Hand-over after this week's customer visit.

The customer fits out science centres and technical colleges, and hires the same machines out for shows. They want a six-legged hydraulic spider robot. Visitors watch it walk; students watch how it's driven and strip the legs with hand tools. They would take 20 a year.

**Where it works**
- Indoors, on level but dusty floors with plate edges and cable covers up to 10 mm high.
- Six ten-minute shows a day.
- It walks at 50 mm/s or more with 2 kg on its back.

**Size and mass**
- Between shows it sits down, and later stands up again, in a bay 1.1 m wide, 1 m deep and 400 mm high.
- Two stagehands carry it, so 20 kg at most without payload.

**What it connects to**
- An operator's cabinet with mains power and free space stands beside every floor. A trailing line to it is accepted, but people will trip over it: the robot's end must take a 200 N tug from any side.
- The robot's own electrics get 24 V DC, 86 W at most. Commands come over RS-485.

**Safety**
- An emergency stop on the robot, to ISO 13850. Once it's pressed the robot must stay up for at least a minute, so that nobody's hand is caught under it.

**Spares**
- Each site keeps one set of leg spares, which must fit any of the six legs.

**Money**
- They will pay about 30,000 euros each, so it may cost us 18,000 to make.

For whoever takes this on: we have the usual special-machine shop with printers, lathes, machining centres and a fitting bench. Outside firms do casting, sheet work, moulding, grinding, heat treatment, plating, welding, rubber parts and circuit boards.

## Design

I start with the worst load. The robot may weigh 20 kg and carries 2 kg, so 216 N stands on the floor. Six legs walk most simply on alternating tripods, with two feet down on one side and one on the other. The single foot takes about half, 108 N. Everything in a leg has to live with that.

**A line to the cabinet**

I choose 4 MPa of oil. A walk needs about 1 l/min by my estimate, so I plan for 1.1 l/min. That is 4 MPa × 1.1 l/min = 73 W in the oil, and perhaps 120 W at a pump's motor. An onboard pump therefore breaks the 86 W limit before I've found room for its tank and cooler. The oil pack goes into the cabinet, and the robot trails two hoses and a cable.

The tug must not reach the couplings, so the line is shackled to an M6 eye bolt between them. A sideways 200 N acts 28 mm from the deck and tips the bolt over its 10 mm collar radius: 200 × 28 / 10 = 560 N. A slanting tug makes it 595 N at worst, or 30 MPa on the bolt's 20 mm².

**Legs and cylinders**

The bay's 400 mm height limits the thigh. With the hip pin 129.5 mm above the floor and a 200 mm thigh, the knee's rounded end can't rise above 129.5 + 200 + 27 = 357 mm. The shin reaches about 304 mm from the knee to the centre of the rounded foot.

Each leg swings, lifts and bends at the knee. The knee cylinder runs from the hip bracket to the shin. At the end of an 80 mm stride the middle foot stands 292 mm from the hip and 152 mm outboard of the knee. The cylinder's lever is 125 mm, so it pulls 108 × 152 / 125 = 131 N.

A 10 mm bore with a 6 mm rod pushes 314 N and pulls 201 N. An 8 mm bore pulls 88 N with that rod and 123 N with a 5 mm one, so both fail. With a 4 mm rod it pulls 151 N, which leaves only 20 N for friction in seals and joints. The 6 mm rod is also safe in buckling: even if the knee cylinder were rod over its whole 242 mm, it would hold about 2.2 kN.

**Lifting from a post that isn't over the hip**

The foot turns the leg upward with 108 N × 292 mm = 31.5 N m, and the knee cylinder takes back about 6 of that. The lift cylinder must hold nearly 26 N m. If it started at the bracket's lug, as the knee cylinder does, it would pass the hip at 48 mm at most and need at least 530 N. So I start it from a post on an upper deck, where its lever is about 138 mm and it pushes about 185 N of its 314.

The price is that the post doesn't share the leg's swing axis. The cylinder needs a clevis, a link and a crossed pin to follow. If all of those were free, the rod would be bent, so each set keeps two axes and the rod swivels in its fork.

On the front and middle legs the link lies flat and the clevis is dowelled to its post. At the rear that can't fit: a flat link and a closed cylinder take 43.5 + 102.5 = 146 mm, while post pin and thigh pin stand about 120 mm apart. The post can't move inboard either, as it's under 6 mm from the spine. There the link stands upright, dowelled in its clevis, and the clevis turns on two ball bearings. All six clevises and links stay the same piece.

**Swing, and the way back to the deck**

A third cylinder in the lower deck pulls on a 30 mm lever under the bracket. Its 21.5 mm stroke gives 21° each way, and 6.0 N m pulling or 9.4 pushing at mid-stroke. I estimate that it must hold up to 120 N against 201, still to be tested. Two dowels 10.25 mm apart carry the torque, 9.4 N m / 10.25 mm = 0.92 kN each.

The bracket's hollow stub runs in two 6804 bearings with centres 8 mm apart. That looks short, but the lift cylinder's push largely cancels the foot's tilt. A few newton metres remain, partly because the cylinder pushes a little sideways: 6 N m / 8 mm is 750 N per bearing, against a static rating of about 2.3 kN. Eight standoffs tie the upper deck to the lower one and close the loop.

Retaining compound would take up the bearings' play in the deck, but then nobody could strip the hip with hand tools. So both slide in the deck, with 32.02 − 32 = 0.02 mm of play. The upper one is pressed onto the stub; the lower one slides on it, with 20 − 19.99 = 0.01 mm. A snap ring between them and the lever under the stub hold both endways.

**Eighteen valves in 17.5 mm**

The lower deck is 20 mm thick and leaves 17.5 mm inside. I know of no proportional valve that low, and at a guess of 400 euros each, eighteen would take 7,200 of our 18,000. I make a 6 mm rotary spool instead, ground to its bore and turned 45° each way by a hobby servo. Three identical manifold sections hold six each.

Centred, the spool traps the oil, so the valve is also the brake. It leaks a little: I expect a loaded rod to creep 0.1 mm/s. There are no relief valves at the ports. If a loaded knee cylinder is throttled on its rod side, pressure there reaches (314 + 131) N / 50.3 mm² = 8.8 MPa, 88 bar. Hoses and fittings are rated 100.

**Materials and making**

At twenty robots there are 120 thighs a year, too few to pay for dies or moulds. Decks, legs and links are milled from 6061 plate and block, posts turned from it. Pockets get round corners for the cutter. Spine and neck are printed in ASA, with their undersides open so that supports come out.

The barrels are brass, because their 2 mm wall is too thin for a port thread and brass takes silver solder. Rods are hardened, ground and coated steel, with a wiper in each gland against the dust. Hip, knee, cylinder eyes and the pins in thigh and shin run in pressed bushes. Six shows make about 1,500 strides a day, and a worn bush is cheaper than a worn leg.

**Hoses, wires and fitting together**

Thirty-six 3 mm hoses leave the valves. The lift's go up through standoffs and posts, the knee's up through the bracket's stub. A cable tie under each lever makes the knee's lines turn with the stub, and a free bow in the belly pan takes up the swing. A Hall probe reads each axis from a rod magnet.

The lower deck first gets its couplings, boards, brackets and swing cylinders. The upper body is built apart, its hoses are fed down the standoffs, and hollow bolts are slipped over them. Then come valve bank, legs and belly pan. Above the deck, every leg pin has a cap that a hexagon key undoes; the pin is then tapped out. Spine and neck lift off singly.

The stop button has two normally closed contacts. One drops the pump and vents the pressure in the cabinet. The other makes the boards centre the spools before a relay cuts their supply. Releasing it restarts nothing.

**Check against the brief**

- Payload 2 kg: met on cylinder force, 185 of 314 N at the lift and 131 of 201 N at the knee, at the full 20 kg; the swing is to be tested.
- Speed: 80 mm in 1.2 s is 67 mm/s on paper; to be tested with the real oil flow.
- Floor edges of 10 mm: I estimate that every foot reaches 14 mm below and 19 mm above the floor over a whole stride; to be tested. Lift travel is only 13 to 15°, so this is no machine for stairs or rough ground.
- Bay: met in size. Sitting down takes the widest stance, 2 × (137 + 325 + 9.5) = 943 mm of 1,100. Length stays under 850 mm of 1,000 with the eye, height never above about 360 mm of 400. Rising uses all of the rear lift cylinders' stroke, so nothing is spare there: what the pieces' tolerances take from it must be worked out before release, and rising is to be tested.
- Mass: my allowance is 15 kg, and adding up the pieces comes nearer 17. Under 20 either way; to be weighed.
- Tug of 200 N: met at the eye bolt, 30 MPa where its mild steel yields at over 200. The robot weighs less than the tug and may be dragged along. Whether that may happen among visitors is to be asked of the customer; if not, the line needs an anchor on the floor.
- 24 V and 86 W: I expect 1.2 A in a walk, 29 W; to be measured. With every servo stalled, six boards at 0.6 A would draw 86.4 W, and the lamp comes on top, which just misses the limit. So each board's converter is set before delivery to draw 0.58 A at most: 6 × 0.58 A × 24 V = 83.5 W, which leaves 2.5 W for lamp and relay and costs a stalled servo a little torque. RS-485: met, over two poles of the tether socket and a bus driver on each leg board.
- Emergency stop: to be assessed to ISO 13850. The yellow background it asks for behind the button isn't in the model yet. If a board or servo fails with its spool open, venting the oil drops that leg, so a hold that needs neither has to be designed before release.
- Staying up for a minute: 6 mm of creep at lift and knee lets the body sink (185 + 131) × 6 / 108 = 18 mm of the 51 under its rubber feet; to be tested, and whether that still counts as staying up is a question for the customer. Left longer, it sinks until the rubber feet or the cylinders' ends stop it.
- Show duty: to be tested on a dusty floor, bushes and seals first.
- Leg spares: missed for the cylinder barrels. Every machined piece from clevis and hip bracket to foot fits all six legs, but the elbows are soldered in at angles that differ between left and right, between the front swing cylinders and the others, and again on the rear lift cylinders. A site needs more than one set of barrels. To end that, the elbows must give way to banjo nipples, which can be pointed any way, on threaded bosses soldered into the barrels. They stand further out, so their clearance has to be worked out. The rear posts, bored for bearings, also differ from the other four, so the customer must say whether posts count as leg spares.
- Hand tools: met, with keys, spanners, a soft drift and circlip pliers for the clevis, and at the hip also side cutters for the lever's cable tie, which is renewed each time, and a small screwdriver for the swing cylinder's E-clip. Once belly pan and swing lever are off and the hoses and wires are drawn out of the stub, the hip bracket lifts out of its sliding seats; the upper bearing stays on its stub. The seats' play lets the middle foot move by (0.02 + 0.02 + 0.01) / 8 × 292 = 1.8 mm, and the bearings' own play comes on top; to be tested.
- Cost: not costed; shop hours, outside work and bought parts have to be added up against the 18,000 euros. Own valves with hobby servos, shared leg pieces and the absence of tooling serve it.

The model below still has the soldered elbows. The banjo nipples alter the barrels, so it can't be released until they are drawn in. The same goes for the stop button's yellow background and the hold for a leg whose board or servo fails.

design.py (build123d, millimetres) builds the pieces and their assembly, and ends with product, the parts list, where each made piece names the folder of its shop programs. Its other words: bodies: what moves as one, the first standing still; joins: how the copies of a body hold; joints: a tree, each at 0 in the pose drawn; flexible: thin and springy; loops: pins that close a linkage; cables: drawn only; order: each copy with the way it comes from, and how far; show: about six seconds of the product at work; yearly: how many are made in a year; spec: the ratings, loads, sizes and flows of such a product; drives: what moves each axis; tools: tool points with their payload; balances: it walks, flies, swims or balances. Part 1 of 4:

FILE: design.py
"""Six-legged hydraulic spider robot. +x is its left, -y its front."""
import math
from collections import defaultdict

from build123d import *


# ---- Threads and fits
PITCH = {2: 0.4, 2.5: 0.45, 3: 0.5, 4: 0.7, 5: 0.8, 6: 1}
CLEAR = {2: 2.4, 2.5: 2.9, 3: 3.4, 4: 4.5}  # ISO 273 medium
SINK_M3 = 6.8  # countersink for ISO 10642 M3
RUN = 0.04  # play of a pin or rod, taken off the shaft
LEAD = 0.4  # lead-in of bores and shaft ends
CORNER = 3.2  # inside corners of milled pockets

# ---- Lower deck: a tray that opens downward and hides valves, swing cylinders and leg boards
DECK_Z, DECK_T = 87, 20
DECK_SKIN, DECK_WALL, BEARING_WAY_D = 2.5, 6, 35
DECK_EDGE = [(0, 367), (41.5, 354), (105.5, 285), (153, 145), (123, -214)]  # tangent arcs, from the tail
DECK_NOSE = [(67, -214), (67, -242), (0, -265)]
DECK_UNDER, DECK_CEILING = DECK_Z - DECK_T, DECK_Z - DECK_SKIN
BELLY_T, BELLY_INSET = 1.5, 4
PAN_H, PAN_INSET, PAN_FRONT, PAN_EDGE = 8, 12, -196, 1  # the belly plate is a shallow pan, in which the hoses pass under the levers
BELLY_SCREW_INSET, BELLY_SCREW_Y = 8.5, (-150, -60, 45, 130, 235, 310, 345)
BELLY_SCREWS_MORE = [(106, -205), (40, -242)]
REST_AT = [(0, -175), (70, -68), (92, 80), (80, 240)]  # rubber feet, on which it sits with the pump off; bosses lead their load into the deck
REST_D, REST_H, REST_SEAT = (15, 12.5), 8, 2.2
SCREW_BOSS_D = 9
COUPLING_ANGLE, COUPLING_Z, COUPLING_M, COUPLING_FLAT = 17, 76.5, 10, 0.4  # the tether's two oil couplings, on flats in the tail
TETHER_EYE_M, TETHER_EYE_L, TETHER_EYE_COLLAR, TETHER_EYE_RING = 6, 13, (20, 6), (20, 36)  # the tether's grip is shackled to an eye bolt between them
TETHER_EYE_AT, TETHER_BOSS = (0, DECK_EDGE[0][1] - 0.7, DECK_Z - DECK_T / 2), (12, 20)

# ---- Upper deck: a tray with a let-in floor, through which hoses reach the posts
UPPER_Z, UPPER_T = 179, 14
UPPER_EDGE = [(0, 300), (29.5, 287), (68, 225), (99.5, 90), (77, -149)]
UPPER_SKIN, UPPER_RIM, UPPER_WALL = 2.5, 2, 5.5
FLOOR_T, FLOOR_PLAY, ACCESS_D = 3, 0.4, 8.5  # screws above the floor come out through it
UPPER_UNDER = UPPER_Z - UPPER_T
FLOOR_SCREW_INSET, FLOOR_SCREW_Y = 8, (-112, -15, 65, 125, 225)
FLOOR_SCREWS_MORE = [(40, -141), (0, 291)]
BUS_WAY_AT = (16.5, 62)  # under the spine
GROMMET_HOLE, GROMMET_BORE, GROMMET_OD, GROMMET_NOSE, GROMMET_T, GROMMET_LIP = 12, 8, 16, 14, 2, 2  # the smaller lip is pushed through

STANDOFF_AT = {"front": (63, -138), "middle": (80, 12), "rear": (62, 155), "tail": (32, 240)}
STANDOFF_D, STANDOFF_L = 15, UPPER_UNDER - DECK_Z
STANDOFF_M, STANDOFF_PITCH, STANDOFF_THREAD, STANDOFF_HOLE, STANDOFF_PAD_D = 12, 1, 15, 12.5, 20
HOLLOW_L, HOLLOW_BORE, HOLLOW_HEAD, HOLLOW_RIM, HOLLOW_SOCKET = 16, 8, 15, 0.3, 6  # countersunk screws that hoses pass
HOLLOW_SINK, HOLLOW_MOUTH = HOLLOW_HEAD + 2 * HOLLOW_RIM, 11
BOLT_FLATS, BOLT_HEAD_H = 16, 4  # the lower ones are bolts, which a slotted socket turns with the hoses in place

POST_AT = {"front": (34, -101), "middle": (61, 27), "rear": (54, 163)}
POST_D, POST_H = 40.5, 58.8
POST_BORE, POST_CIRCLE, POST_WAY_D, POST_BOSS_D, POST_BOSS_T = 28.5, 34.5, 26, 43, 6
POST_SEAT_D, GROMMET_SEAT_D, SPOT_DEPTH = POST_D + 0.1, GROMMET_OD + 0.4, UPPER_SKIN - GROMMET_T  # posts and grommets sit in spot faces

# ---- Spine, neck and head
SPINE_TOP, SPINE_WALL = 263, 3
SPINE_PLAN = [(13, 5), (28, 29), (28, 217)]
SPINE_RIM, SPINE_TRAY = 5, 6.5  # the sunk panel in its top
SPINE_SCREWS = [(0, 17), (22, 86), (0, 211)]
NECK_HALF, NECK_PROW = 13, 12.5  # the ridge runs this far ahead of the flanks
NECK_FLANK = [(-12, SPINE_TOP), (-125, 232.5), (-150, 210)]  # y, z
NECK_SCREWS = [(0, -30), (0, -125)]
HEAD_PLAN = [(0, -204.5), (19.5, -196), (19.5, -149.2)]
HEAD_Z = (170, 210)
VISOR_Z, VISOR_T, VISOR_WALL = 186.7, 12, 3
INSERT_D, INSERT_L, INSERT_BOSS_D = 4, 6, 9
LAMP_D, LAMP_FLANGE, LAMP_RIM, LAMP_Y = 5, 5.8, 1, -188
LAMP_Z = VISOR_Z + VISOR_T / 2
LEAD_SLOT_X, LEAD_SLOT_W = 6.5, 4.5  # open below, so that neck and spine each lift off the lamp's lead

# ---- Legs
HIP_AT = {"front": (95, -175), "middle": (137, 0), "rear": (109, 191)}
HIP_H = 42.5  # hip pin above the deck
TONGUE_T, FORK_GAP, JOINT_W = 14, 14.6, 28  # hip and knee: tongue, the gap that takes it, width over the cheeks
BRACKET_R, BRACKET_FLOOR, BRACKET_LIFT = 26.5, 14.5, 0.5
LUG_AT, LUG_R, LUG_W = (33, 7.5), 7, 14
CHANNEL_X, CHANNEL_W, CHANNEL_Z, CHANNEL_MOUTH = (-8, 23), 12.4, 8.5, 11.6  # hose way under the thigh
BEARING_BORE, BEARING_OD, BEARING_T, BEARING_LAND = 20, 32, 7, 23.5  # 6804
SNAP_RING_T, SNAP_RING_BORE, SNAP_GROOVE_D, SNAP_GROOVE_W, HIP_BOSS_D = 1, 28.6, 33.3, 1.1, 38  # between the two bearings
PRESS, STUB_PRESS, SLIP = 0.02, 0.01, 0.02  # interference of pressed seats and dowels; of the stub (k5); play of a sliding seat (H7)
SPACER_BORE = 20.1  # of the rings that lie against the bearings' inner rings
STUB_L, STUB_BORE, STUB_CIRCLE = 2 * BEARING_T + SNAP_RING_T, 9, 14.5
DOWEL_D, DOWEL_L, STUB_DOWEL_DEPTH = 3, 10, 6

THIGH_L, THIGH_W, THIGH_BOW = 200, 54, 12.3
THIGH_SLOT_W, THIGH_SLOT_X = 28.5, (50, 160)
KNEE_BLOCK_L, KNEE_BLOCK_TILT, KNEE_ROOT = 31, 11, 27
THIGH_PIN = (158.5, 45)
THIGH_LUG = [(141, 37.4), (141, 47), (165.5, 60)]
THIGH_LUG_R = (3.2, 4, 6)
CHEEK_EDGE = 1.5
THIGH_WIRE_X, THIGH_WIRE_D = 52, 5.5  # passes the knee probe's plug, 4.9 over its corners

SHIN_T, SHIN_HUB_R, SHIN_KNEE_RELIEF, SHIN_FOLD = 20, 26, 28, 122
SHIN_PIN, SHIN_BOSS_R = (128, 0), 20
FOOT_AT, FOOT_R = (303, -26.5), 9.5
SHIN_BACK = [(4, 29.5), (102, 42)]  # start and crown of the outer arc
SHIN_FRONT = [(14, -21), (148, 0)]
SHIN_WINDOW = [(42, 19), (69, 23.5), (95.5, 25.5), (89.5, 12), (68, 10.2), (46.5, 6.5)]
SHIN_SLOT = [(159, 24.5), (192, 19.5), (223, 12), (228, 4), (220, -0.7), (193, 6), (165.5, 10.5)]
WINDOW_R = 2.7  # the corners of the shin's windows are rounded
SHIN_EDGE = 0.6

BUSH_BORE, BUSH_OD, BUSH_L, BUSH_FLANGE, BUSH_T, BUSH_SUNK = 10, 12, 7, 18, 1, 0.8
EYE_BUSH, FORK_BUSH = (5, 7, 5), (6, 8, 10)  # bore, outside, length: in the cylinders' eyes, and in thigh and shin for the rods' forks

# ---- Gimbal of the lift cylinder: clevis on the post, link, cross pin
CLEVIS_L, CLEVIS_W, CLEVIS_GAP, CLEVIS_FLOOR, CLEVIS_PIN_H = 33, 26, 12.4, 7.5, 23.2
CLEVIS_Z = UPPER_Z + POST_H
CLIP_GROOVE, CLIP_SLOT, CLIP_T, CLIP_EDGE = 19, 1.3, 1.2, 2  # DIN 471 20 x 1.2
SPIGOT_D, SPIGOT_SEAT_L, SPIGOT_BORE, SPIGOT_MOUTH = BEARING_BORE - 0.01, 21.5, 10, 11.8  # g6
SPIGOT_L = SPIGOT_SEAT_L + CLIP_SLOT + CLIP_EDGE
LINK_L, LINK_H, LINK_T, LINK_ROOT = 43.5, 20, 12, 11
LINK_BUSH, LINK_HUB_T, LINK_STEP_R = (6, 8, 4, 12, 1), 10.2, 10.5  # two flanged bushes take the link's tilt and side thrust
# Each gimbal keeps two axes, and each lift rod swivels in its fork, so that no rod carries bending. Where the link lies flat, the clevis
# is dowelled to its post. On the rear legs a dowel under the domed heads holds the link upright, and the clevis turns on two ball bearings
POST_HEADING = {"front": -65, "middle": -41, "rear": -45}  # on the left, mirrored on the right; a dowelled clevis has that of its post
CLEVIS_DOWEL_R, CLEVIS_DOWEL_ANGLE = 15.5, 37
LINK_DOWEL_AT, LINK_DOWEL_L = 7.7, 24
SWIVEL_GAP, SHIELD_D, SHIELD_T, SHIELD_LAND = 0.3, 31, 1.5, 0.4  # the shield covers the upper bearing, and turns clear of the post
POST_SLEEVE_L = SPIGOT_SEAT_L - SHIELD_T - 2 * BEARING_T
TRUNNION_D, TRUNNION_L, TRUNNION_AT, TRUNNION_ROOT, ROD_WINDOW = 10, 17, 27, 20, (6.3, 15.6, 5.5)  # the rod may swivel 31 degrees each way

# ---- Domed pins: shank, head, dome's height, cap's thread and its length, hexagon socket
PINS = {"large": (10, 34, 5, 6, 8, 3), "middle": (6, 19, 3, 4, 6, 2), "small": (5, 10.5, 2, 3, 5, 1.5)}
PIN_RIM, PIN_FLOAT, CROWN_SPOT = 0.5, 0.1, 0.3  # each head has a shallow round spot in its crown, as wide as the cap's socket
PIN_NECK, NECK_PRESS = {"large": 5, "middle": 2.5, "small": 3}, 0.04  # a knurled neck, pressed into the first cheek, keeps the pin from turning
LARGE_PIN_D, MIDDLE_PIN_D, SMALL_PIN_D = (PINS[size][0] for size in PINS)

# ---- Cylinders: 10 mm bore, 6 mm rod, 4 MPa: 314 N push, 201 N pull
BARREL_D, BORE_D, ROD_D = 14, 10, 6
EYE_R, EYE_T, EYE_GAP, EYE_FLAT, NECK_D, BARREL_START = 6, 5.8, 6, 9, 10, 9.5
# Pin to the gland's face, pin to the bore's floor, side of the ports. Strokes: 21.5, 36.5 and 80.
BARRELS = {"swing": (49.5, 11, (1, 0, 0)), "lift": (64.5, 11, (1, 0, 0)), "knee": (124.5, 27.5, (0, 1, 0))}
GLAND_L, GLAND_FLANGE, GLAND_FLATS, GLAND_M, GLAND_PITCH, GLAND_THREAD, GLAND_RELIEF = 10, 2.5, 12, 11, 0.5, 4, 0.9
GLAND_RING, GLAND_GROOVE = (8, 1), (8.45, 0.6, 1.3)  # O-ring; groove's diameter, start and width
ROD_RING, ROD_GROOVE = (6, 1.5), (8.4, 3.9, 2)
WIPER_GROOVE, WIPER_MOUTH = (9, 7.8, 1.6), 7.6  # the wiper snaps in behind this rim
PISTON_L, PISTON_NOSE, PISTON_M, PISTON_STUD, PISTON_SLOT = 7, (7.5, 1.2), 4, 5.5, 1.5  # a screwdriver turns it by the slot in its nose
PISTON_RING, PISTON_GROOVE = (7, 1.5), (7.4, 2.5, 2)
ROD_OUT, ROD_FLATS, ROD_FLATS_L = 4, 5, 3.5  # the least length of rod that shows; its spanner flats stay outside the wiper
ROD_SEAT, ROD_M, ROD_THREAD = 4, 5, 7  # plain seat and thread in the fork
PORT_D, PORT_SEAT, PORT_SPOT, PORT_FROM_END = 1.2, 6.5, 5, 1.2
ELBOW_H, ELBOW_BARB_H, ELBOW_REACH = 5, 3, 9  # silver-soldered into the brass barrel, whose wall is too thin for a thread
ELBOW_SOCKET, ELBOW_SPIGOT, SOLDER_GAP = (3, 1.1), (2.2, 1), 0.07  # the socket's floor keeps flux and filler out of the bore; the spigot's bore and length
NIPPLE, MAIN_NIPPLE = (2.6, 4.2, 6, 1.3), (3.6, 6, 8, 2)  # neck, the screw-on sleeve that grips the hose, its length, bore
FORK_L, FORK_H, FORK_W, FORK_SLOT, FORK_ROOT = 34, 20.5, 20, 14.3, 22
ROD_EYE_L, ROD_EYE_W, ROD_EYE_T, ROD_EYE_FLAT = 19, 11, 8, 6.5

# ---- Swing drive in the lower deck
SWING, SWING_MID = 21, {"front": -33, "middle": -13, "rear": 20}  # half range; the left leg's heading at mid-stroke
SWING_TURN = {"front": 90, "middle": -90, "rear": -90}  # of the cylinder from its lever, which points inboard
LEVER_R, LEVER_T, LEVER_END_R, LEVER_HUB_R, LEVER_STEP = 30, 4.5, 5, BEARING_LAND / 2, 0.5
LEVER_DOWELS, LEVER_SCREWS = (-45, 45), (-90, 90)  # two dowels carry the torque
LEVER_BACK, LEVER_COUNTERBORE, LEVER_MOUTH = -4, (6, 1.8), 12
TIE_R, TIE_W, TIE_T, TIE_HEAD = 20.5, 2.5, 1, (4.7, 3.6, 5)  # a cable tie holds hoses and wires under the lever, so that they turn with the stub
TIE_WAIST, TIE_GROOVE = 12, (3.5, 0.8)
SWING_Z = 76
ANCHOR_BOSS_D, SWING_PIN_D, SWING_PIN_SEAT, SWING_PIN_END = 11, 6, 5.5, 1.25  # each eye turns on a pressed steel pin
E_CLIP_GROOVE, E_CLIP_D, E_CLIP_T = 4, 9, 0.7  # DIN 6799 4

# ---- Angle sensors: a Hall probe reads the field along its own axis, so it needs no clocking, and its flange sets its depth.
# A rod magnet passes it lengthwise, from pole to pole: 45 to 70 mT each way
PROBE_D, PROBE_L, PROBE_FLANGE, PROBE_SEAT_D, GLUE = 5, 3.5, (7, 1.5), 7.1, 0.1
MAGNET_D, MAGNET_L = 6, {"swing": 20, "lift": 10, "knee": 20}
SWING_PROBE_R, SWING_PROBE_Z, SWING_PROBE_BOSS_D = 21.5, 82, 9.4
HIP_PROBE_X, HIP_PROBE_Z = -10.5, 10.5
HIP_MAGNET, KNEE_MAGNET = (22, 199), (19.5, 265)  # in thigh and shin, under the cheeks of their forks: radius and angle

# ---- Valves: each is a closed-centre rotary spool, turned by a servo. Three manifold sections hold six each
SECTIONS, VALVES_A_SIDE, VALVE_PITCH = 3, 3, 33
MANIFOLD, MANIFOLD_TOP = (42, VALVES_A_SIDE * VALVE_PITCH, 16), 7  # its top, from the spools' axes
MANIFOLD_Y, MANIFOLD_Z = 24, 77.3
GALLERY_X, GALLERY_D, GALLERY_M, GALLERY_THREAD, FITTING_L = 14.5, 4.2, 5, 6.5, 5  # pressure at each side, tank in the middle
GALLERY_RING, GALLERY_SEAT = (6, 1), (8.1, 0.75)
WORK_PORTS, WORK_PORT_D, BANJO_M, BANJO_L, BANJO_THREAD = [(5, 2.05), (9.5, -2.05)], 1, 3, 3.2, 4  # they meet the bore 45 degrees to each side of its bottom
BANJO_D, BANJO_H, BANJO_HEAD, BANJO_BARB_H, BANJO_ANGLE = 5, 4.5, 1.2, 2.5, 10
SPOOL_D, SPOOL_PLAY, SPOOL_START, SPOOL_HEAD, SPOOL_FLOAT, SPOOL_TURN = 6, 0.01, 1, (8, 4), 0.1, 45  # each spool is ground to its measured bore
SPOOL_NECK, SPOOL_RING, SPOOL_GROOVE = (3.4, GALLERY_X - 2, 4), (4, 1), (4.3, 18, 1.3)
SPOOL_SLOT, SPOOL_SLOTS = (2, 1.2), {"pressure": (0, 4.5, 14), "tank": (90, 0, 10)}  # width and depth; angle of each opposite pair, centres of their ends
SERVO_CASE, SERVO_AXIS, SERVO_Z = (22.8, 12.2), 6.1, (-15.9, 6.8)  # micro servo: its output from the nearer end; bottom and top, from under its ears
SERVO_EARS, SERVO_HOLES, SERVO_COLLAR, SERVO_LEAD_Z = (32.3, 2.5), 27.8, (11.6, 4), -11.9
SPLINE_D, SPLINE_TEETH, SPLINE_H, SPLINE_PLAY = (4.8, 4.3), 21, 3, 0.05
SERVO_X, SERVO_ROOM, SERVO_THREAD = 36.4, 0.3, 4.2
SECTION_SCREW_X, MOUNT_BOSS_D, MOUNT_SEAT_D, MOUNT_Z, MOUNT_THREAD = 25.5, 8, 8.6, 2, 5.8  # the deck's bosses reach into the manifold
BARB_REACH, BARB_HEX = 12, (9, 3)
BEND, APART = 3, 1.55  # bend radius of hoses and wires, in diameters; half the spacing of two hoses

# ---- Boards
LEG_BOARD, LEG_BOARD_HOLE, BOARD_T, LEG_BOARD_Z = (32, 56), (0, 24), 1.6, 80
LEG_BOARD_HOLE_D, POWER_BOARD_HOLE_D = 2.7, 3.2
LEG_BOARD_AT = {"front": (102, -112), "middle": (112, -52), "rear": (108, 138)}
POWER_BOARD, POWER_BOARD_Y, POWER_BOARD_HOLE, POWER_SPACER = (46, 80), 144, (19, 36), (3.2, 6, 4)  # its relay stands 22 ahead of the socket's pins
POWER_BOARD_HOLES = [(x * POWER_BOARD_HOLE[0], y * POWER_BOARD_HOLE[1]) for x in (1, -1) for y in (1, -1)]
LEG_PLUGS = {"swing valve": 22.9, "lift valve": 14.9, "knee valve": 6.9, "bus": -1.6, "swing probe": -9.6, "lift probe": -16.6, "knee probe": -23.6}  # along the inboard edge
POWER_PLUGS = {"tether": (0, 9.5), "stop": (-4.5, -34), "lamp": (9.5, -34)}
BUS_PLUGS = {"front": (19.5, -24), "middle": (19.5, -14.5), "rear": (19.5, -5)}
SOCKET_Z, SOCKET_D, STOP_Z, STOP_D, PANEL_PLAY = 203, 20, 235, 16, 0.6
PAYLOAD_Y, PRINT_PLAY = 56, 0.3

POSE = {
    "right front": (-1, "front", -133.1, 49.8),
    "right middle": (-1, "middle", 173.7, 46.1),
    "right rear": (-1, "rear", 146.9, 53.1),
    "left front": (1, "front", -33, 54.2),
    "left middle": (1, "middle", -3.8, 49.8),
    "left rear": (1, "rear", 27.2, 53.8),
}

X, Y, Z = Vector(1, 0, 0), Vector(0, 1, 0), Vector(0, 0, 1)
ON = (Align.CENTER, Align.CENTER, Align.MIN)
UNDER = (Align.CENTER, Align.CENTER, Align.MAX)


def polar(r, angle):
    return Vector(r * math.cos(math.radians(angle)), r * math.sin(math.radians(angle)))


def both(points):
    """Points of the left half and their mirror images."""
    return [(side * x, y) for x, y in points for side in ((1, -1) if x else (1,))]


def level(points, z):
    return [(x, y, z) for x, y in points]


def mouths(at, along):
    return Locations(*[Plane(p, z_dir=along) for p in (at if isinstance(at, list) else [at])])


def hole(at, along, d, depth):
    """A hole at one point, or at each of a list."""
    with mouths(at, along):
        Cylinder(d / 2, depth, align=ON, mode=Mode.SUBTRACT)


def cone(at, along, d, small):
    """A 90 degree countersink or lead-in."""
    with mouths(at, along):
        Cone(d / 2, small / 2, (d - small) / 2, align=ON, mode=Mode.SUBTRACT)


def core_depth(m, depth):
    return depth + 1.6 * PITCH[m]


def tapped(at, along, m, depth):
    hole(at, along, m, depth)
    hole(at, along, m - PITCH[m], core_depth(m, depth))


def magnet_groove(seat, length, depth):
    """A round-bottomed groove for a rod magnet, which lies along the seat's z; x points out of it."""
    r, half = (MAGNET_D + GLUE) / 2, (length + GLUE) / 2
    with Locations(seat):
        Cylinder(r, 2 * half, mode=Mode.SUBTRACT)
        Box(depth, 2 * r, 2 * half, align=(Align.MIN, Align.CENTER, Align.CENTER), mode=Mode.SUBTRACT)
        with Locations((0, 0, half), (0, 0, -half)):
            Sphere(r, rotation=(0, 90, 0), mode=Mode.SUBTRACT)
            Cylinder(r, depth, rotation=(0, 90, 0), align=ON, mode=Mode.SUBTRACT)


def boss(points, d, z0, z1):
    with Locations(*level(points, z0)):
        Cylinder(d / 2, z1 - z0, align=ON)


def section(points):
    """Half section of a turned piece from (diameter, z); a third number is the radius of the arc that ends there."""
    with BuildSketch(Plane.XZ) as half:
        with BuildLine():
            for a, b in zip(points, points[1:] + points[:1]):
                if len(b) == 3:
                    RadiusArc((a[0] / 2, a[1]), (b[0] / 2, b[1]), b[2])
                else:
                    Line((a[0] / 2, a[1]), (b[0] / 2, b[1]))
        make_face()
    return half.sketch


def flank(edge):
    """A deck's side: tangent arcs from the tail forward."""
    with BuildLine() as side:
        heading = X
        for a, b in zip(edge, edge[1:]):
            heading = TangentArc(a, b, tangent=heading) % 1
    return side.line


def deck_plan(edge, nose, inset=0.0):
    with BuildSketch() as plan:
        with BuildLine():
            add(flank(edge))
            Polyline(edge[-1], *nose, *[(-x, y) for x, y in nose[::-1] if x], (-edge[-1][0], edge[-1][1]))
            add(flank(edge).mirror(Plane.YZ))
        make_face()
        if inset:
            offset(amount=-inset, kind=Kind.INTERSECTION)
    return plan.sketch


def along_rim(edge, ys, inset):
    """Points a set way inside a deck's side, at the given stations."""
    points = []
    for arc in flank(edge).edges():
        for y in ys:
            if min((arc @ 0).Y, (arc @ 1).Y) < y <= max((arc @ 0).Y, (arc @ 1).Y):
                c, r = arc.arc_center, arc.radius - inset
                points.append((round(c.X + math.sqrt(r * r - (y - c.Y) ** 2), 1), y))
    return points


def sharp_corners(pocket):
    """The corners of a pocket's sketch that a cutter can't reach."""
    return [vertex for face in pocket.faces() for vertex in face.vertices()
            if sum(face.is_inside(Vector(vertex) + polar(0.05, a + 3)) for a in range(0, 360, 10)) < 17]


def stroke(size):
    length, floor, _ = BARRELS[size]
    return length - GLAND_L - floor - PISTON_L


def rod_length(size):
    """From the piston's shoulder to the face of the fork."""
    return stroke(size) + GLAND_L + ROD_OUT


def shut_length(size, end):
    return BARRELS[size][0] + ROD_OUT + end


def port_stations(size):
    length, floor, _ = BARRELS[size]
    return floor + PORT_FROM_END, length - GLAND_L - PORT_FROM_END


def anchor_at(station):
    """Where a left swing cylinder is pinned to the deck: square to its lever at mid-stroke."""
    heading = SWING_MID[station] + 180
    at = Vector(HIP_AT[station]) + polar(LEVER_R, heading) + polar(shut_length("swing", ROD_EYE_L) + stroke("swing") / 2, heading + SWING_TURN[station])
    return round(at.X), round(at.Y)


def swing_probe_at(station):
    at = Vector(HIP_AT[station]) - polar(SWING_PROBE_R, SWING_MID[station])
    return round(at.X, 1), round(at.Y, 1)


def post_screws(heading=0):
    return [polar(POST_CIRCLE / 2, heading + angle) for angle in range(60, 360, 120)]


def on_stub(angles, z):
    return [polar(STUB_CIRCLE / 2, angle) + Z * z for angle in angles]


def under_lever(angles):
    """The same places on the stub's end, in the bracket's coordinates."""
    return on_stub([angle + 180 for angle in angles], -STUB_L)


def rim_seat(radius, angle):
    return Plane(polar(radius, angle), x_dir=Z, z_dir=polar(1, angle + 90))


def coupling_seat(side):
    """The middle of a flat in the tail; z points out of it."""
    tail, way = flank(DECK_EDGE).edges().sort_by(Axis.Y)[-1], polar(1, 90 - side * COUPLING_ANGLE)
    return Plane(tail.arc_center + way * (tail.radius - COUPLING_FLAT) + Z * COUPLING_Z, x_dir=way.cross(Z), z_dir=way)


HIPS, POSTS, STANDOFFS = both(HIP_AT.values()), both(POST_AT.values()), both(STANDOFF_AT.values())
ANCHORS, SWING_PROBES = both(map(anchor_at, HIP_AT)), both(map(swing_probe_at, HIP_AT))
BELLY_SCREWS = both(along_rim(DECK_EDGE, BELLY_SCREW_Y, BELLY_SCREW_INSET) + BELLY_SCREWS_MORE)
FLOOR_SCREWS = both(along_rim(UPPER_EDGE, FLOOR_SCREW_Y, FLOOR_SCREW_INSET) + FLOOR_SCREWS_MORE)
COVER_SCREWS = both(SPINE_SCREWS + NECK_SCREWS)
RESTS = both(REST_AT)
SERVO_MIDDLE = SERVO_CASE[0] / 2 - SERVO_AXIS  # of the case, behind its output
VALVE_STATIONS = [(k - VALVES_A_SIDE // 2) * VALVE_PITCH - SERVO_MIDDLE for k in range(VALVES_A_SIDE)]
SECTION_Y = [MANIFOLD_Y + (k - SECTIONS // 2) * MANIFOLD[1] for k in range(SECTIONS)]
MOUNTS = [(side * GALLERY_X / 2, VALVE_STATIONS[1] + side * VALVE_PITCH / 2) for side in (1, -1)]
MANIFOLD_SCREWS = [(x, middle + y) for middle in SECTION_Y for x, y in MOUNTS]
LEG_BOARD_SCREWS = both((x, y + end * LEG_BOARD_HOLE[1]) for x, y in LEG_BOARD_AT.values() for end in (1, -1))
POST_SCREWS = both((x + at.X, y + at.Y) for station, (x, y) in POST_AT.items() for at in post_screws(POST_HEADING[station]))
GROMMETS, COUPLING_SEATS = both([BUS_WAY_AT]), {side: coupling_seat(side) for side in (1, -1)}
POWER_SCREWS = [(x, POWER_BOARD_Y + y) for x, y in POWER_BOARD_HOLES]
UPPER_NOSE = [(0, UPPER_EDGE[-1][1])]
HIP_BOSS_Z, ANCHOR_Z, MOUNT_BOSS_Z, PAN_Z = DECK_Z - STUB_L, SWING_Z + EYE_GAP / 2, MANIFOLD_Z + MOUNT_Z, DECK_UNDER - PAN_H
TETHER_EYE_THREAD = TETHER_EYE_L + 1.6 * PITCH[TETHER_EYE_M]
MAGNET_SEATS = {"swing": Plane((-SWING_PROBE_R, 0, BRACKET_LIFT + MAGNET_D / 2 + GLUE), x_dir=-Z, z_dir=Y), "lift": rim_seat(*HIP_MAGNET), "knee": rim_seat(*KNEE_MAGNET)}
STANDOFF_PAD_Z, FLOOR_Z, POST_BOSS_Z = DECK_Z - FLOOR_T, UPPER_UNDER + FLOOR_T, UPPER_Z - POST_BOSS_T
CLEVIS_DOWEL = polar(CLEVIS_DOWEL_R, CLEVIS_DOWEL_ANGLE)
DEPTH_M3, DEPTH_BOARD = 7.5, 4.4  # tapped depths in the decks
BUSH_RECESS_D, ROD_EYE_DEPTH, LEVER_SEAT = BUSH_FLANGE + 0.5, ROD_SEAT + ROD_THREAD + 1.2, SWING_Z - EYE_GAP / 2 - HIP_BOSS_Z
KNEE_BLOCK = Location((THIGH_L, 0), -KNEE_BLOCK_TILT)


# ================================================================ Body
def deck_outline():
    with BuildSketch() as plan:
        add(deck_plan(DECK_EDGE, DECK_NOSE))
        fillet(plan.vertices().filter_by(lambda v: (abs(v.X), v.Y) == DECK_NOSE[0]), CORNER)
        for side, seat in COUPLING_SEATS.items():
            with Locations(Location((seat.origin.X, seat.origin.Y), -side * COUPLING_ANGLE)):
                Rectangle(2 * COUPLING_M, DECK_WALL, align=(Align.CENTER, Align.MIN), mode=Mode.SUBTRACT)
        with Locations(TETHER_EYE_AT[:2]):
            Rectangle(2 * TETHER_EYE_COLLAR[0], DECK_WALL, align=(Align.CENTER, Align.MIN), mode=Mode.SUBTRACT)
    return plan.sketch


def deck_pocket(deep):
    """The tray's hollow; its deep part spares the bearing housings."""
    with BuildSketch() as pocket:
        add(deck_plan(DECK_EDGE, DECK_NOSE, DECK_WALL))
        with Locations(*HIPS):
            Circle(HIP_BOSS_D / 2, mode=Mode.SUBTRACT) if deep else Circle(BEARING_WAY_D / 2)
        with Locations(*BELLY_SCREWS, *RESTS):
            Circle(SCREW_BOSS_D / 2, mode=Mode.SUBTRACT)
        with Locations(TETHER_EYE_AT[:2]):
            RectangleRounded(*TETHER_BOSS, 2, align=(Align.CENTER, Align.MAX), mode=Mode.SUBTRACT)
        fillet(sharp_corners(pocket), CORNER)
    return pocket.sketch


def hip_bosses():
    """Bearing housings, each with a lobe for the swing sensor."""
    with BuildSketch() as plan:
        with Locations(*HIPS):
            Circle(HIP_BOSS_D / 2)
        with Locations(*SWING_PROBES):
            Circle(SWING_PROBE_BOSS_D / 2)
        fillet([v for v in plan.vertices() if any(abs((Vector(v) - Vector(p)).length - SWING_PROBE_BOSS_D / 2) < 0.01 for p in SWING_PROBES)
                and any(abs((Vector(v) - Vector(p)).length - HIP_BOSS_D / 2) < 0.01 for p in HIPS)], CORNER)
    return plan.sketch


def make_lower_deck():
    with BuildPart() as deck:
        extrude(Pos(Z=DECK_UNDER) * deck_outline(), DECK_T, Z)
        for deep, floor in ((False, HIP_BOSS_Z), (True, DECK_CEILING)):
            extrude(Pos(Z=DECK_UNDER) * deck_pocket(deep), floor - DECK_UNDER, Z, mode=Mode.SUBTRACT)
        extrude(Pos(Z=SWING_PROBE_Z) * hip_bosses(), DECK_CEILING - SWING_PROBE_Z, Z)
        boss(ANCHORS, ANCHOR_BOSS_D, ANCHOR_Z, DECK_CEILING)
        boss(MANIFOLD_SCREWS, MOUNT_BOSS_D, MOUNT_BOSS_Z, DECK_CEILING)
        boss(LEG_BOARD_SCREWS, 6, LEG_BOARD_Z, DECK_CEILING)
        boss(STANDOFFS, STANDOFF_PAD_D, STANDOFF_PAD_Z, DECK_CEILING)
        hole(level(HIPS, DECK_Z), -Z, BEARING_OD + SLIP, STUB_L)  # for two 6804 bearings
        hole(level(HIPS, DECK_Z - (STUB_L + SNAP_GROOVE_W) / 2), Z, SNAP_GROOVE_D, SNAP_GROOVE_W)
        for z, way in ((DECK_Z, -Z), (HIP_BOSS_Z, Z)):
            cone(level(HIPS, z), way, BEARING_OD + 2 * LEAD, BEARING_OD + SLIP)
        hole(level(STANDOFFS, DECK_Z), -Z, STANDOFF_HOLE, FLOOR_T)
        for seat in COUPLING_SEATS.values():
            hole(seat.origin, -seat.z_dir, COUPLING_M, DECK_WALL + 1)
        tapped(TETHER_EYE_AT, -Y, TETHER_EYE_M, TETHER_EYE_THREAD)
        hole(level(SWING_PROBES, SWING_PROBE_Z), -Z, PROBE_SEAT_D, STUB_L)
        hole(level(SWING_PROBES, SWING_PROBE_Z), Z, PROBE_D + GLUE, PROBE_L + GLUE)
        tapped(level(BELLY_SCREWS + RESTS, DECK_UNDER), Z, 3, DEPTH_M3)
        tapped(level(MANIFOLD_SCREWS, MOUNT_BOSS_Z), Z, 3, MOUNT_THREAD)
        hole(level(ANCHORS, ANCHOR_Z), Z, SWING_PIN_D, SWING_PIN_SEAT)
        tapped(level(LEG_BOARD_SCREWS, LEG_BOARD_Z), Z, 2.5, DEPTH_BOARD)
    return deck.part


def belly_plan():
    with BuildSketch() as plan:
        add(deck_plan(DECK_EDGE, DECK_NOSE, BELLY_INSET))
        fillet(plan.vertices().filter_by(lambda v: v.Y < PAN_FRONT), CORNER)
    return plan.sketch


def pan_plan(wall=0.0):
    with BuildSketch() as plan:
        add(deck_plan(DECK_EDGE, DECK_NOSE, PAN_INSET + wall))
        split(bisect_by=Plane((0, PAN_FRONT + wall, 0), z_dir=Y))
        fillet(plan.vertices().group_by(Axis.Y)[0], 2 * CORNER - wall)
    return plan.sketch


def make_belly_plate():
    """Its floor lies 7 under the swing levers."""
    with BuildPart() as plate:
        extrude(Pos(Z=PAN_Z) * pan_plan(), PAN_H, Z)
        chamfer(plate.edges().group_by(Axis.Z)[0], PAN_EDGE)
        extrude(Pos(Z=DECK_UNDER) * belly_plan(), BELLY_T, -Z)
        extrude(Pos(Z=DECK_UNDER) * pan_plan(BELLY_T), PAN_H - BELLY_T, -Z, mode=Mode.SUBTRACT)
        boss(RESTS, SCREW_BOSS_D, PAN_Z, DECK_UNDER)
        hole(level(BELLY_SCREWS + RESTS, DECK_UNDER), -Z, CLEAR[3], PAN_H)
    return plate.part


def floor_plan(inset, radius):
    with BuildSketch() as plan:
        add(deck_plan(UPPER_EDGE, UPPER_NOSE, inset))
        fillet(sharp_corners(plan), radius)
    return plan.sketch


def upper_pocket():
    with BuildSketch() as pocket:
        add(deck_plan(UPPER_EDGE, UPPER_NOSE, UPPER_WALL))
        with Locations(*FLOOR_SCREWS, *COVER_SCREWS):
            Circle(SCREW_BOSS_D / 2, mode=Mode.SUBTRACT)
        fillet(sharp_corners(pocket), CORNER)
    return pocket.sketch


def make_upper_deck():
    with BuildPart() as deck:
        extrude(Pos(Z=UPPER_UNDER) * deck_plan(UPPER_EDGE, UPPER_NOSE), UPPER_T, Z)
        extrude(Pos(Z=UPPER_UNDER) * floor_plan(UPPER_RIM, CORNER), FLOOR_T, Z, mode=Mode.SUBTRACT)
        extrude(Pos(Z=FLOOR_Z) * upper_pocket(), UPPER_T - FLOOR_T - UPPER_SKIN, Z, mode=Mode.SUBTRACT)
        boss(POSTS, POST_BOSS_D, POST_BOSS_Z, UPPER_Z)
        boss(POWER_SCREWS, SCREW_BOSS_D, POST_BOSS_Z, UPPER_Z)
        for points, seat, way in ((POSTS, POST_SEAT_D, POST_WAY_D), (GROMMETS, GROMMET_SEAT_D, GROMMET_HOLE)):
            hole(level(points, UPPER_Z), -Z, seat, SPOT_DEPTH)
            hole(level(points, UPPER_Z), -Z, way, POST_BOSS_T)
        hole(level(POWER_SCREWS, UPPER_Z), -Z, 3, POST_BOSS_T)
        hole(level(COVER_SCREWS + POST_SCREWS, UPPER_Z), -Z, CLEAR[3], UPPER_T)
        cone(level(POST_SCREWS, POST_BOSS_Z), Z, SINK_M3, CLEAR[3])
        tapped(level(FLOOR_SCREWS, FLOOR_Z), Z, 3, DEPTH_M3)
    return deck.part


def make_floor_plate():
    with BuildPart() as plate:
        extrude(floor_plan(UPPER_RIM + FLOOR_PLAY, CORNER), FLOOR_T, Z)
        hole(level(POST_SCREWS, 0), Z, ACCESS_D, FLOOR_T)
        hole(level(STANDOFFS, 0), Z, STANDOFF_HOLE, FLOOR_T)
        cone(level(STANDOFFS, FLOOR_T), -Z, HOLLOW_SINK, STANDOFF_HOLE)
        hole(level(FLOOR_SCREWS + COVER_SCREWS, 0), Z, CLEAR[3], FLOOR_T)
        cone(level(FLOOR_SCREWS + COVER_SCREWS, 0), Z, SINK_M3, CLEAR[3])
    return plate.part


def stud(m, pitch, length, relief):
    """A threaded end on a shoulder at z = 0, from its tip down: chamfer, thread, relief."""
    root = m - 1.4 * pitch
    return [(root, length), (m, length - 0.7 * pitch), (m, relief), (root, relief), (root, 0)]


def shifted(points, z, way=1):
    return [(p[0], z + way * p[1]) for p in points]


def make_standoff():
    with BuildPart() as standoff:
        Cylinder(STANDOFF_D / 2, STANDOFF_L, align=ON)
        Hole((STANDOFF_M - STANDOFF_PITCH) / 2)
        for z, way in ((0, Z), (STANDOFF_L, -Z)):
            hole((0, 0, z), way, STANDOFF_M, STANDOFF_THREAD)
    return standoff.part


HOLLOW_NECK, HOLLOW_RELIEF = (STANDOFF_M - HOLLOW_SINK) / 2, 1.6
HOLLOW_OUTSIDE = [*shifted(stud(STANDOFF_M, STANDOFF_PITCH, HOLLOW_L + HOLLOW_NECK, HOLLOW_RELIEF), HOLLOW_NECK, -1), (STANDOFF_M, HOLLOW_NECK),
                  (HOLLOW_HEAD, -HOLLOW_RIM), (HOLLOW_HEAD, 0)]


def make_hollow_screw():
    """Both mouths are eased, and tumbled smooth, for the hoses."""
    with BuildPart() as screw:
        revolve(section(HOLLOW_OUTSIDE + [(HOLLOW_MOUTH, 0), (HOLLOW_BORE, (HOLLOW_BORE - HOLLOW_MOUTH) / 2), (HOLLOW_BORE, LEAD - HOLLOW_L), (HOLLOW_BORE + 2 * LEAD, -HOLLOW_L)]), Axis.Z)
        with BuildSketch():
            RegularPolygon(HOLLOW_BORE / 2, 6, major_radius=False)
        extrude(amount=-HOLLOW_SOCKET, mode=Mode.SUBTRACT)
    return screw.part


BOLT_SHANK = shifted(stud(STANDOFF_M, STANDOFF_PITCH, HOLLOW_L, HOLLOW_RELIEF), 0, -1)


def make_hollow_bolt():
    with BuildPart() as bolt:
        extrude(hexagon(BOLT_FLATS), BOLT_HEAD_H, Z)
        revolve(section([(0, -HOLLOW_L), *BOLT_SHANK, (0, 0)]), Axis.Z)
        hole((0, 0, BOLT_HEAD_H), -Z, HOLLOW_BORE, BOLT_HEAD_H + HOLLOW_L)
        cone((0, 0, BOLT_HEAD_H), -Z, HOLLOW_MOUTH, HOLLOW_BORE)
        cone((0, 0, -HOLLOW_L), Z, HOLLOW_BORE + 2 * LEAD, HOLLOW_BORE)
    return bolt.part


POSTS_TOP = {"fixed": (POST_H, BEARING_BORE + SLIP), "swivel": (POST_H - SWIVEL_GAP, BEARING_OD - PRESS)}  # height, and the seat in it


def post_outside(kind):
    top = POSTS_TOP[kind][0]
    return [(POST_D - 0.4, -SPOT_DEPTH), (POST_D, 0.2 - SPOT_DEPTH), (POST_D, top - 0.3), (POST_D - 0.6, top)]


def post_inside(kind):
    top, seat = POSTS_TOP[kind]
    return [(seat + 2 * LEAD, top), (seat, top - LEAD), (seat, POST_H - SPIGOT_SEAT_L), (POST_BORE, POST_H - SPIGOT_SEAT_L),
            (POST_BORE, LEAD - SPOT_DEPTH), (POST_BORE + 2 * LEAD, -SPOT_DEPTH)]


def post_blank(kind):
    with BuildPart() as post:
        revolve(section(post_outside(kind) + post_inside(kind)), Axis.Z)
        tapped([at - Z * SPOT_DEPTH for at in post_screws()], Z, 3, DEPTH_M3)
    return post.part


def make_post():
    with BuildPart() as post:
        add(post_blank("fixed"))
        hole(CLEVIS_DOWEL + Z * POST_H, -Z, DOWEL_D - PRESS, DOWEL_L / 2)
    return post.part


def make_swivel_post():
    """A rear post, bored for two 6804 bearings."""
    return post_blank("swivel")


# Turned rings at the bearings: bore, and outside from the underside up
RINGS = {"spacer": (SPACER_BORE, [(BEARING_LAND, 0), (BEARING_LAND, SNAP_RING_T)]),
         "sleeve": (POST_BORE, [(BEARING_OD - 0.1, 0), (BEARING_OD - 0.1, POST_SLEEVE_L)]),
         "shield": (SPACER_BORE, [(BEARING_LAND, 0), (BEARING_LAND, SHIELD_LAND), (SHIELD_D, SHIELD_LAND), (SHIELD_D, SHIELD_T)])}


def turned_ring(kind):
    bore, outside = RINGS[kind]
    with BuildPart() as ring:
        revolve(section([(bore, 0), *outside, (bore, outside[-1][1])]), Axis.Z)
    return ring.part


def make_bearing_spacer():
    return turned_ring("spacer")


def make_post_sleeve():
    return turned_ring("sleeve")


def make_post_shield():
    return turned_ring("shield")


def mirrored_plan(points, inset=0.0):
    with BuildSketch() as plan:
        Polygon(*points, *[(-x, y) for x, y in points[::-1] if x], align=None)
        if inset:
            offset(amount=-inset, kind=Kind.INTERSECTION)
    return plan.sketch


def insert_bosses(points):
    boss(points, INSERT_BOSS_D, UPPER_Z, UPPER_Z + INSERT_L + 4)
    hole(level(points, UPPER_Z), Z, INSERT_D, INSERT_L + 1)
    cone(level(points, UPPER_Z + INSERT_L + 1), Z, INSERT_D, 0.4)


def lead_slot(y):
    """In a cover's wall, from y backward."""
    with BuildSketch(Plane((LEAD_SLOT_X, y, UPPER_Z), x_dir=Z, z_dir=Y)) as slot:
        SlotCenterToCenter(2 * (LAMP_Z - UPPER_Z), LEAD_SLOT_W)
    return slot.sketch


def make_spine():
    front, rear = SPINE_PLAN[0][1], SPINE_PLAN[-1][1]
    with BuildPart() as spine:
        extrude(Pos(Z=UPPER_Z) * mirrored_plan(SPINE_PLAN), SPINE_TOP - UPPER_Z, Z)
        extrude(Pos(Z=UPPER_Z) * mirrored_plan(SPINE_PLAN, SPINE_WALL), SPINE_TOP - SPINE_TRAY - SPINE_WALL - UPPER_Z, Z, mode=Mode.SUBTRACT)
        extrude(Pos(Z=SPINE_TOP) * tray_plan(), SPINE_TRAY, -Z, mode=Mode.SUBTRACT)
        with Locations((0, front + SPINE_WALL + 3, UPPER_Z)):  # ties the front boss to its wall
            Box(SPINE_WALL, 8, INSERT_L + 4, align=ON)
        insert_bosses(both(SPINE_SCREWS))
        extrude(lead_slot(front), SPINE_WALL, Y, mode=Mode.SUBTRACT)
        hole((0, rear, SOCKET_Z), -Y, SOCKET_D + PANEL_PLAY, SPINE_WALL)
        hole((0, rear, STOP_Z), -Y, STOP_D + PANEL_PLAY, SPINE_WALL)
    return spine.part


def tray_plan():
    """The sunk panel, which runs from the top of the neck to the tail."""
    return mirrored_plan([(NECK_HALF, NECK_FLANK[0][0]), *SPINE_PLAN], SPINE_RIM)


def neck_half(side):
    """One half of the neck, from its ridge to its flank."""
    rear, front, faces = SPINE_PLAN[0][1] - PRINT_PLAY, HEAD_PLAN[-1][1], []
    for x, ahead in ((0, NECK_PROW), (side * NECK_HALF, 0)):
        slope = [(y - ahead, z) for y, z in NECK_FLANK]
        outline = [(rear, UPPER_Z), (rear, SPINE_TOP), *slope, (slope[-1][0], HEAD_Z[1] - 1), (front, HEAD_Z[1] - 1), (front, UPPER_Z)]
        faces.append(Wire.make_polygon([(x, y, z) for y, z in outline]))
    return Solid.make_loft(faces, ruled=True)

def make_neck():
    """Neck and head in one."""
    with BuildPart() as neck:
        add([neck_half(1), neck_half(-1)])
        extrude(Pos(Z=HEAD_Z[0]) * mirrored_plan(HEAD_PLAN), HEAD_Z[1] - HEAD_Z[0], Z)
        chamfer(neck.edges().sort_by(Axis.Y)[0], 0.8)
        with BuildSketch(Plane.YZ):  # hollow
            rear, drop = SPINE_PLAN[0][1] - SPINE_WALL, SPINE_TRAY + SPINE_WALL
            front = HEAD_PLAN[-1][1] + SPINE_WALL
            Polygon((front, UPPER_Z), (rear, UPPER_Z), (rear, SPINE_TOP - drop), (NECK_FLANK[0][0] - 2 * NECK_PROW, SPINE_TOP - drop),
                    (NECK_FLANK[1][0], NECK_FLANK[1][1] - SPINE_WALL), (front, NECK_FLANK[2][1] - SPINE_WALL / 3), align=None)
        extrude(amount=NECK_HALF - SPINE_WALL, both=True, mode=Mode.SUBTRACT)
        extrude(Pos(Z=SPINE_TOP) * tray_plan(), SPINE_TRAY, -Z, mode=Mode.SUBTRACT)
        extrude(Pos(Z=VISOR_Z) * visor_plan(PRINT_PLAY), VISOR_T + 1.5 * PRINT_PLAY, Z, mode=Mode.SUBTRACT)
        with Locations(*[(x, y, UPPER_Z) for x, y in NECK_SCREWS]):
            Box(2 * NECK_HALF - SPINE_WALL, SPINE_WALL, INSERT_L + 4, align=ON)
        insert_bosses(NECK_SCREWS)
        hole((0, HEAD_PLAN[0][1], LAMP_Z), Y, LAMP_D + PRINT_PLAY, LAMP_Y - HEAD_PLAN[0][1])
        hole((0, front, LAMP_Z), -Y, LAMP_FLANGE + 2 * PRINT_PLAY, front - LAMP_Y + LAMP_RIM)  # the lamp goes in from behind, its lead and plug following
        extrude(lead_slot(rear), SPINE_WALL, Y, mode=Mode.SUBTRACT)
    return neck.part


def visor_plan(play=0.0):
    (_, tip), (half, cheek), (_, rear) = HEAD_PLAN
    with BuildSketch() as plan:
        add(mirrored_plan(HEAD_PLAN))
        add(mirrored_plan([(0, tip), (half, cheek), (half, rear + 10)], VISOR_WALL + play), mode=Mode.SUBTRACT)
        fillet([v for v in plan.vertices() if abs(abs(v.X) - (half - VISOR_WALL - play)) < 0.01 and v.Y < rear - 1], WINDOW_R - play)
        fillet(plan.vertices().filter_by(lambda v: abs(v.X) < 0.01 and v.Y > tip + 1), WINDOW_R - play)
    return plan.sketch


def make_visor():
    with BuildPart() as visor:
        extrude(visor_plan(), VISOR_T, Z)
    return visor.part


# ================================================================ Leg
def hose_channel():
    with BuildSketch() as channel:
        with Locations((sum(CHANNEL_X) / 2, 0)):
            SlotOverall(CHANNEL_X[1] - CHANNEL_X[0], CHANNEL_W)
    return channel.sketch


def make_hip_bracket():
    """Origin on the deck, x outward. Its hollow stub turns in the deck's bearings."""
    with BuildPart() as bracket:
        with BuildSketch(Plane.XZ):
            with Locations((0, HIP_H)):
                Circle(BRACKET_R)
                Rectangle(2 * BRACKET_R, HIP_H - BRACKET_LIFT, align=(Align.CENTER, Align.MAX))
        extrude(amount=JOINT_W / 2, both=True)
        with BuildSketch(Plane.XZ):
            with Locations(LUG_AT):
                Circle(LUG_R)
                Rectangle(LUG_AT[0] - BRACKET_R, 2 * LUG_R, align=(Align.MAX, Align.CENTER))
        extrude(amount=LUG_W / 2, both=True)
        with Locations((0, 0, BRACKET_FLOOR)):
            Box(2 * BRACKET_R, FORK_GAP, HIP_H + BRACKET_R, align=ON, mode=Mode.SUBTRACT)
        with Locations((BRACKET_R, 0, 0)):
            Box(3 * LUG_R, EYE_GAP, BRACKET_FLOOR + 1, align=(Align.MIN, Align.CENTER, Align.MIN), mode=Mode.SUBTRACT)
        extrude(Pos(Z=CHANNEL_Z) * hose_channel(), BRACKET_FLOOR - CHANNEL_Z, Z, mode=Mode.SUBTRACT)
        revolve(section(STUB_OUTSIDE + [(0, BRACKET_LIFT), (0, -STUB_L)]), Axis.Z)
        hole((0, 0, -STUB_L), Z, STUB_BORE, STUB_L + BRACKET_FLOOR)
        cone((0, 0, CHANNEL_Z), -Z, CHANNEL_MOUTH, STUB_BORE)
        tapped(under_lever(LEVER_SCREWS), Z, 3, DEPTH_M3)
        hole(under_lever(LEVER_DOWELS), Z, DOWEL_D - PRESS, STUB_DOWEL_DEPTH)
        hole((0, JOINT_W / 2, HIP_H), -Y, LARGE_PIN_D, JOINT_W)
        hole((LUG_AT[0], LUG_W / 2, LUG_AT[1]), -Y, SMALL_PIN_D, LUG_W)
        hole((HIP_PROBE_X, 0, HIP_PROBE_Z), Z, PROBE_SEAT_D, BRACKET_FLOOR - HIP_PROBE_Z)  # the probe stands on this floor; its lead leaves by the channel
        magnet_groove(MAGNET_SEATS["swing"], MAGNET_L["swing"], MAGNET_D / 2 + GLUE)
    return bracket.part


STUB_D = BEARING_BORE + STUB_PRESS  # under the upper bearing; the lower one slides, with the fit of the clevis's spigot
STUB_OUTSIDE = [(SPIGOT_D - 2 * LEAD, -STUB_L), (SPIGOT_D, LEAD - STUB_L), (SPIGOT_D, -STUB_L / 2), (STUB_D, -BEARING_T), (STUB_D, 0), (BEARING_LAND, 0), (BEARING_LAND, BRACKET_LIFT)]


def bush_seats(at):
    """A bore for two flanged bushes in a tongue."""
    hole((*at, TONGUE_T / 2), -Z, BUSH_OD, TONGUE_T)
    for side in (1, -1):
        hole((*at, side * TONGUE_T / 2), -side * Z, BUSH_RECESS_D, BUSH_SUNK)
        cone((*at, side * (TONGUE_T / 2 - BUSH_SUNK)), -side * Z, BUSH_OD + 2 * LEAD, BUSH_OD)


def thigh_bow(x):
    """A point on the thigh's curved centre line."""
    r = ((THIGH_L / 2) ** 2 + THIGH_BOW**2) / (2 * THIGH_BOW)
    return x, THIGH_BOW - r + math.sqrt(r * r - (x - THIGH_L / 2) ** 2)


def knee_block_plan():
    with BuildSketch() as plan:
        with Locations(KNEE_BLOCK):
            Circle(THIGH_W / 2)
            Rectangle(KNEE_BLOCK_L, THIGH_W, align=(Align.MAX, Align.CENTER))
    return plan.sketch


def thigh_plan():
    half = THIGH_W / 2
    with BuildSketch() as window:
        SlotArc(Edge.make_three_point_arc(*map(thigh_bow, (THIGH_SLOT_X[0], THIGH_L / 2, THIGH_SLOT_X[1]))), THIGH_SLOT_W)
        add(knee_block_plan(), mode=Mode.SUBTRACT)
        fillet(sharp_corners(window), CORNER)
    top, low = ((KNEE_BLOCK * Pos(-KNEE_BLOCK_L, across)).position for across in (half, -half))
    rise = math.degrees(2 * math.atan(2 * THIGH_BOW / THIGH_L))  # of the bow at the hip
    with BuildSketch() as plan:
        with BuildLine():
            ThreePointArc(polar(half, rise - 90), (-half, 0), polar(half, rise + 90))
            TangentArc(polar(half, rise + 90), THIGH_LUG[0], tangent=polar(1, rise))
            Polyline(*THIGH_LUG, top, top + KNEE_WAY * CORNER, low)
            TangentArc(polar(half, rise - 90), low, tangent=polar(1, rise))
        make_face()
        for corner, radius in zip([*THIGH_LUG, top], [*THIGH_LUG_R, CORNER]):
            fillet(plan.vertices().sort_by_distance(corner)[0], radius)
        add(window.sketch, mode=Mode.SUBTRACT)
    return plan.sketch


def make_thigh():
    """Origin at the hip pin, x toward the knee."""
    with BuildPart() as thigh:
        extrude(Pos(Z=-JOINT_W / 2) * knee_block_plan(), JOINT_W, Z)
        for cheek in (thigh.faces().sort_by(Axis.Z)[k] for k in (0, -1)):
            fillet(cheek.edges().sort_by(Axis((0, 0, 0), KNEE_WAY))[1:], CHEEK_EDGE)
        extrude(Pos(Z=-TONGUE_T / 2) * thigh_plan(), TONGUE_T, Z)
        with Locations(KNEE_BLOCK):
            with Locations((-KNEE_ROOT, 0, 0)):
                Box(2 * THIGH_W, 2 * THIGH_W, FORK_GAP, align=(Align.MIN, Align.CENTER, Align.CENTER), mode=Mode.SUBTRACT)
        bush_seats((0, 0))
        hole((THIGH_L, 0, JOINT_W / 2), -Z, LARGE_PIN_D, JOINT_W)
        hole((*THIGH_PIN, TONGUE_T / 2), -Z, FORK_BUSH[1], TONGUE_T)
        magnet_groove(MAGNET_SEATS["lift"], MAGNET_L["lift"], TONGUE_T / 2)
        hole(KNEE_PROBE, KNEE_WAY, PROBE_D + GLUE, KNEE_BLOCK_L - KNEE_ROOT)
        hole((THIGH_WIRE_X, 0, 0), -Y, THIGH_WIRE_D, THIGH_W / 2)
    return thigh.part


KNEE_WAY = polar(1, -KNEE_BLOCK_TILT)
KNEE_PROBE = X * THIGH_L - KNEE_WAY * KNEE_BLOCK_L  # its flange sits on the end of the window


def shin_plan():
    toe = [Vector(FOOT_AT) + polar(FOOT_R, a) for a in (60, -26, -112)]
    with BuildSketch() as windows:
        with BuildLine():
            ThreePointArc(SHIN_WINDOW[:3])
            Line(SHIN_WINDOW[2:4])
            ThreePointArc(SHIN_WINDOW[3:])
            Line(SHIN_WINDOW[-1], SHIN_WINDOW[0])
        make_face()
        with BuildLine():
            ThreePointArc(SHIN_SLOT[:3])
            ThreePointArc(SHIN_SLOT[2:5])
            ThreePointArc(SHIN_SLOT[4:])
            Line(SHIN_SLOT[-1], SHIN_SLOT[0])
        make_face()
        fillet(sharp_corners(windows), WINDOW_R)
    with BuildSketch() as plan:
        with BuildLine():
            ThreePointArc(*SHIN_BACK, toe[0])
            ThreePointArc(*toe)
            ThreePointArc(toe[2], *SHIN_FRONT[::-1])
            Polyline(SHIN_FRONT[0], (0, 0), SHIN_BACK[0])
        make_face()
        Circle(SHIN_HUB_R)
        with Locations(SHIN_PIN):
            Circle(SHIN_BOSS_R)
        for corner in ((4, SHIN_HUB_R), SHIN_FRONT[0], (SHIN_PIN[0] - SHIN_BOSS_R, -2), (SHIN_PIN[0] + SHIN_BOSS_R, 0)):
            fillet(plan.vertices().sort_by_distance(corner)[0], WINDOW_R)
        add(windows.sketch, mode=Mode.SUBTRACT)
    return plan.sketch


def shin_reliefs():
    """Where the shin is thinned for the thigh's fork and for the rod's."""
    with BuildSketch() as plan:
        Circle(SHIN_KNEE_RELIEF)
        Rectangle(2 * SHIN_KNEE_RELIEF, 2 * SHIN_KNEE_RELIEF, rotation=SHIN_FOLD - KNEE_BLOCK_TILT, align=(Align.MAX, Align.CENTER))
        with Locations(SHIN_PIN):
            Circle(SHIN_BOSS_R + 0.5)
    return plan.sketch


def make_shin():
    """Origin at the knee pin, x toward the cylinder's pin."""
    with BuildPart() as shin:
        extrude(shin_plan(), SHIN_T / 2, both=True)
        chamfer([edge for k in (0, -1) for edge in shin.faces().sort_by(Axis.Z)[k].outer_wire().edges()], SHIN_EDGE)
        for side in (1, -1):
            extrude(Pos(Z=side * TONGUE_T / 2) * shin_reliefs(), SHIN_T, side * Z, mode=Mode.SUBTRACT)
        bush_seats((0, 0))
        hole((*SHIN_PIN, TONGUE_T / 2), -Z, FORK_BUSH[1], TONGUE_T)
        magnet_groove(MAGNET_SEATS["knee"], MAGNET_L["knee"], TONGUE_T / 2)
    return shin.part


SPIGOT_OUTSIDE = [(SPIGOT_D - 2 * LEAD, -SPIGOT_L), (SPIGOT_D, LEAD - SPIGOT_L), (SPIGOT_D, CLIP_EDGE - SPIGOT_L), (CLIP_GROOVE, CLIP_EDGE - SPIGOT_L),
                  (CLIP_GROOVE, -SPIGOT_SEAT_L), (SPIGOT_D, -SPIGOT_SEAT_L), (SPIGOT_D, 0)]
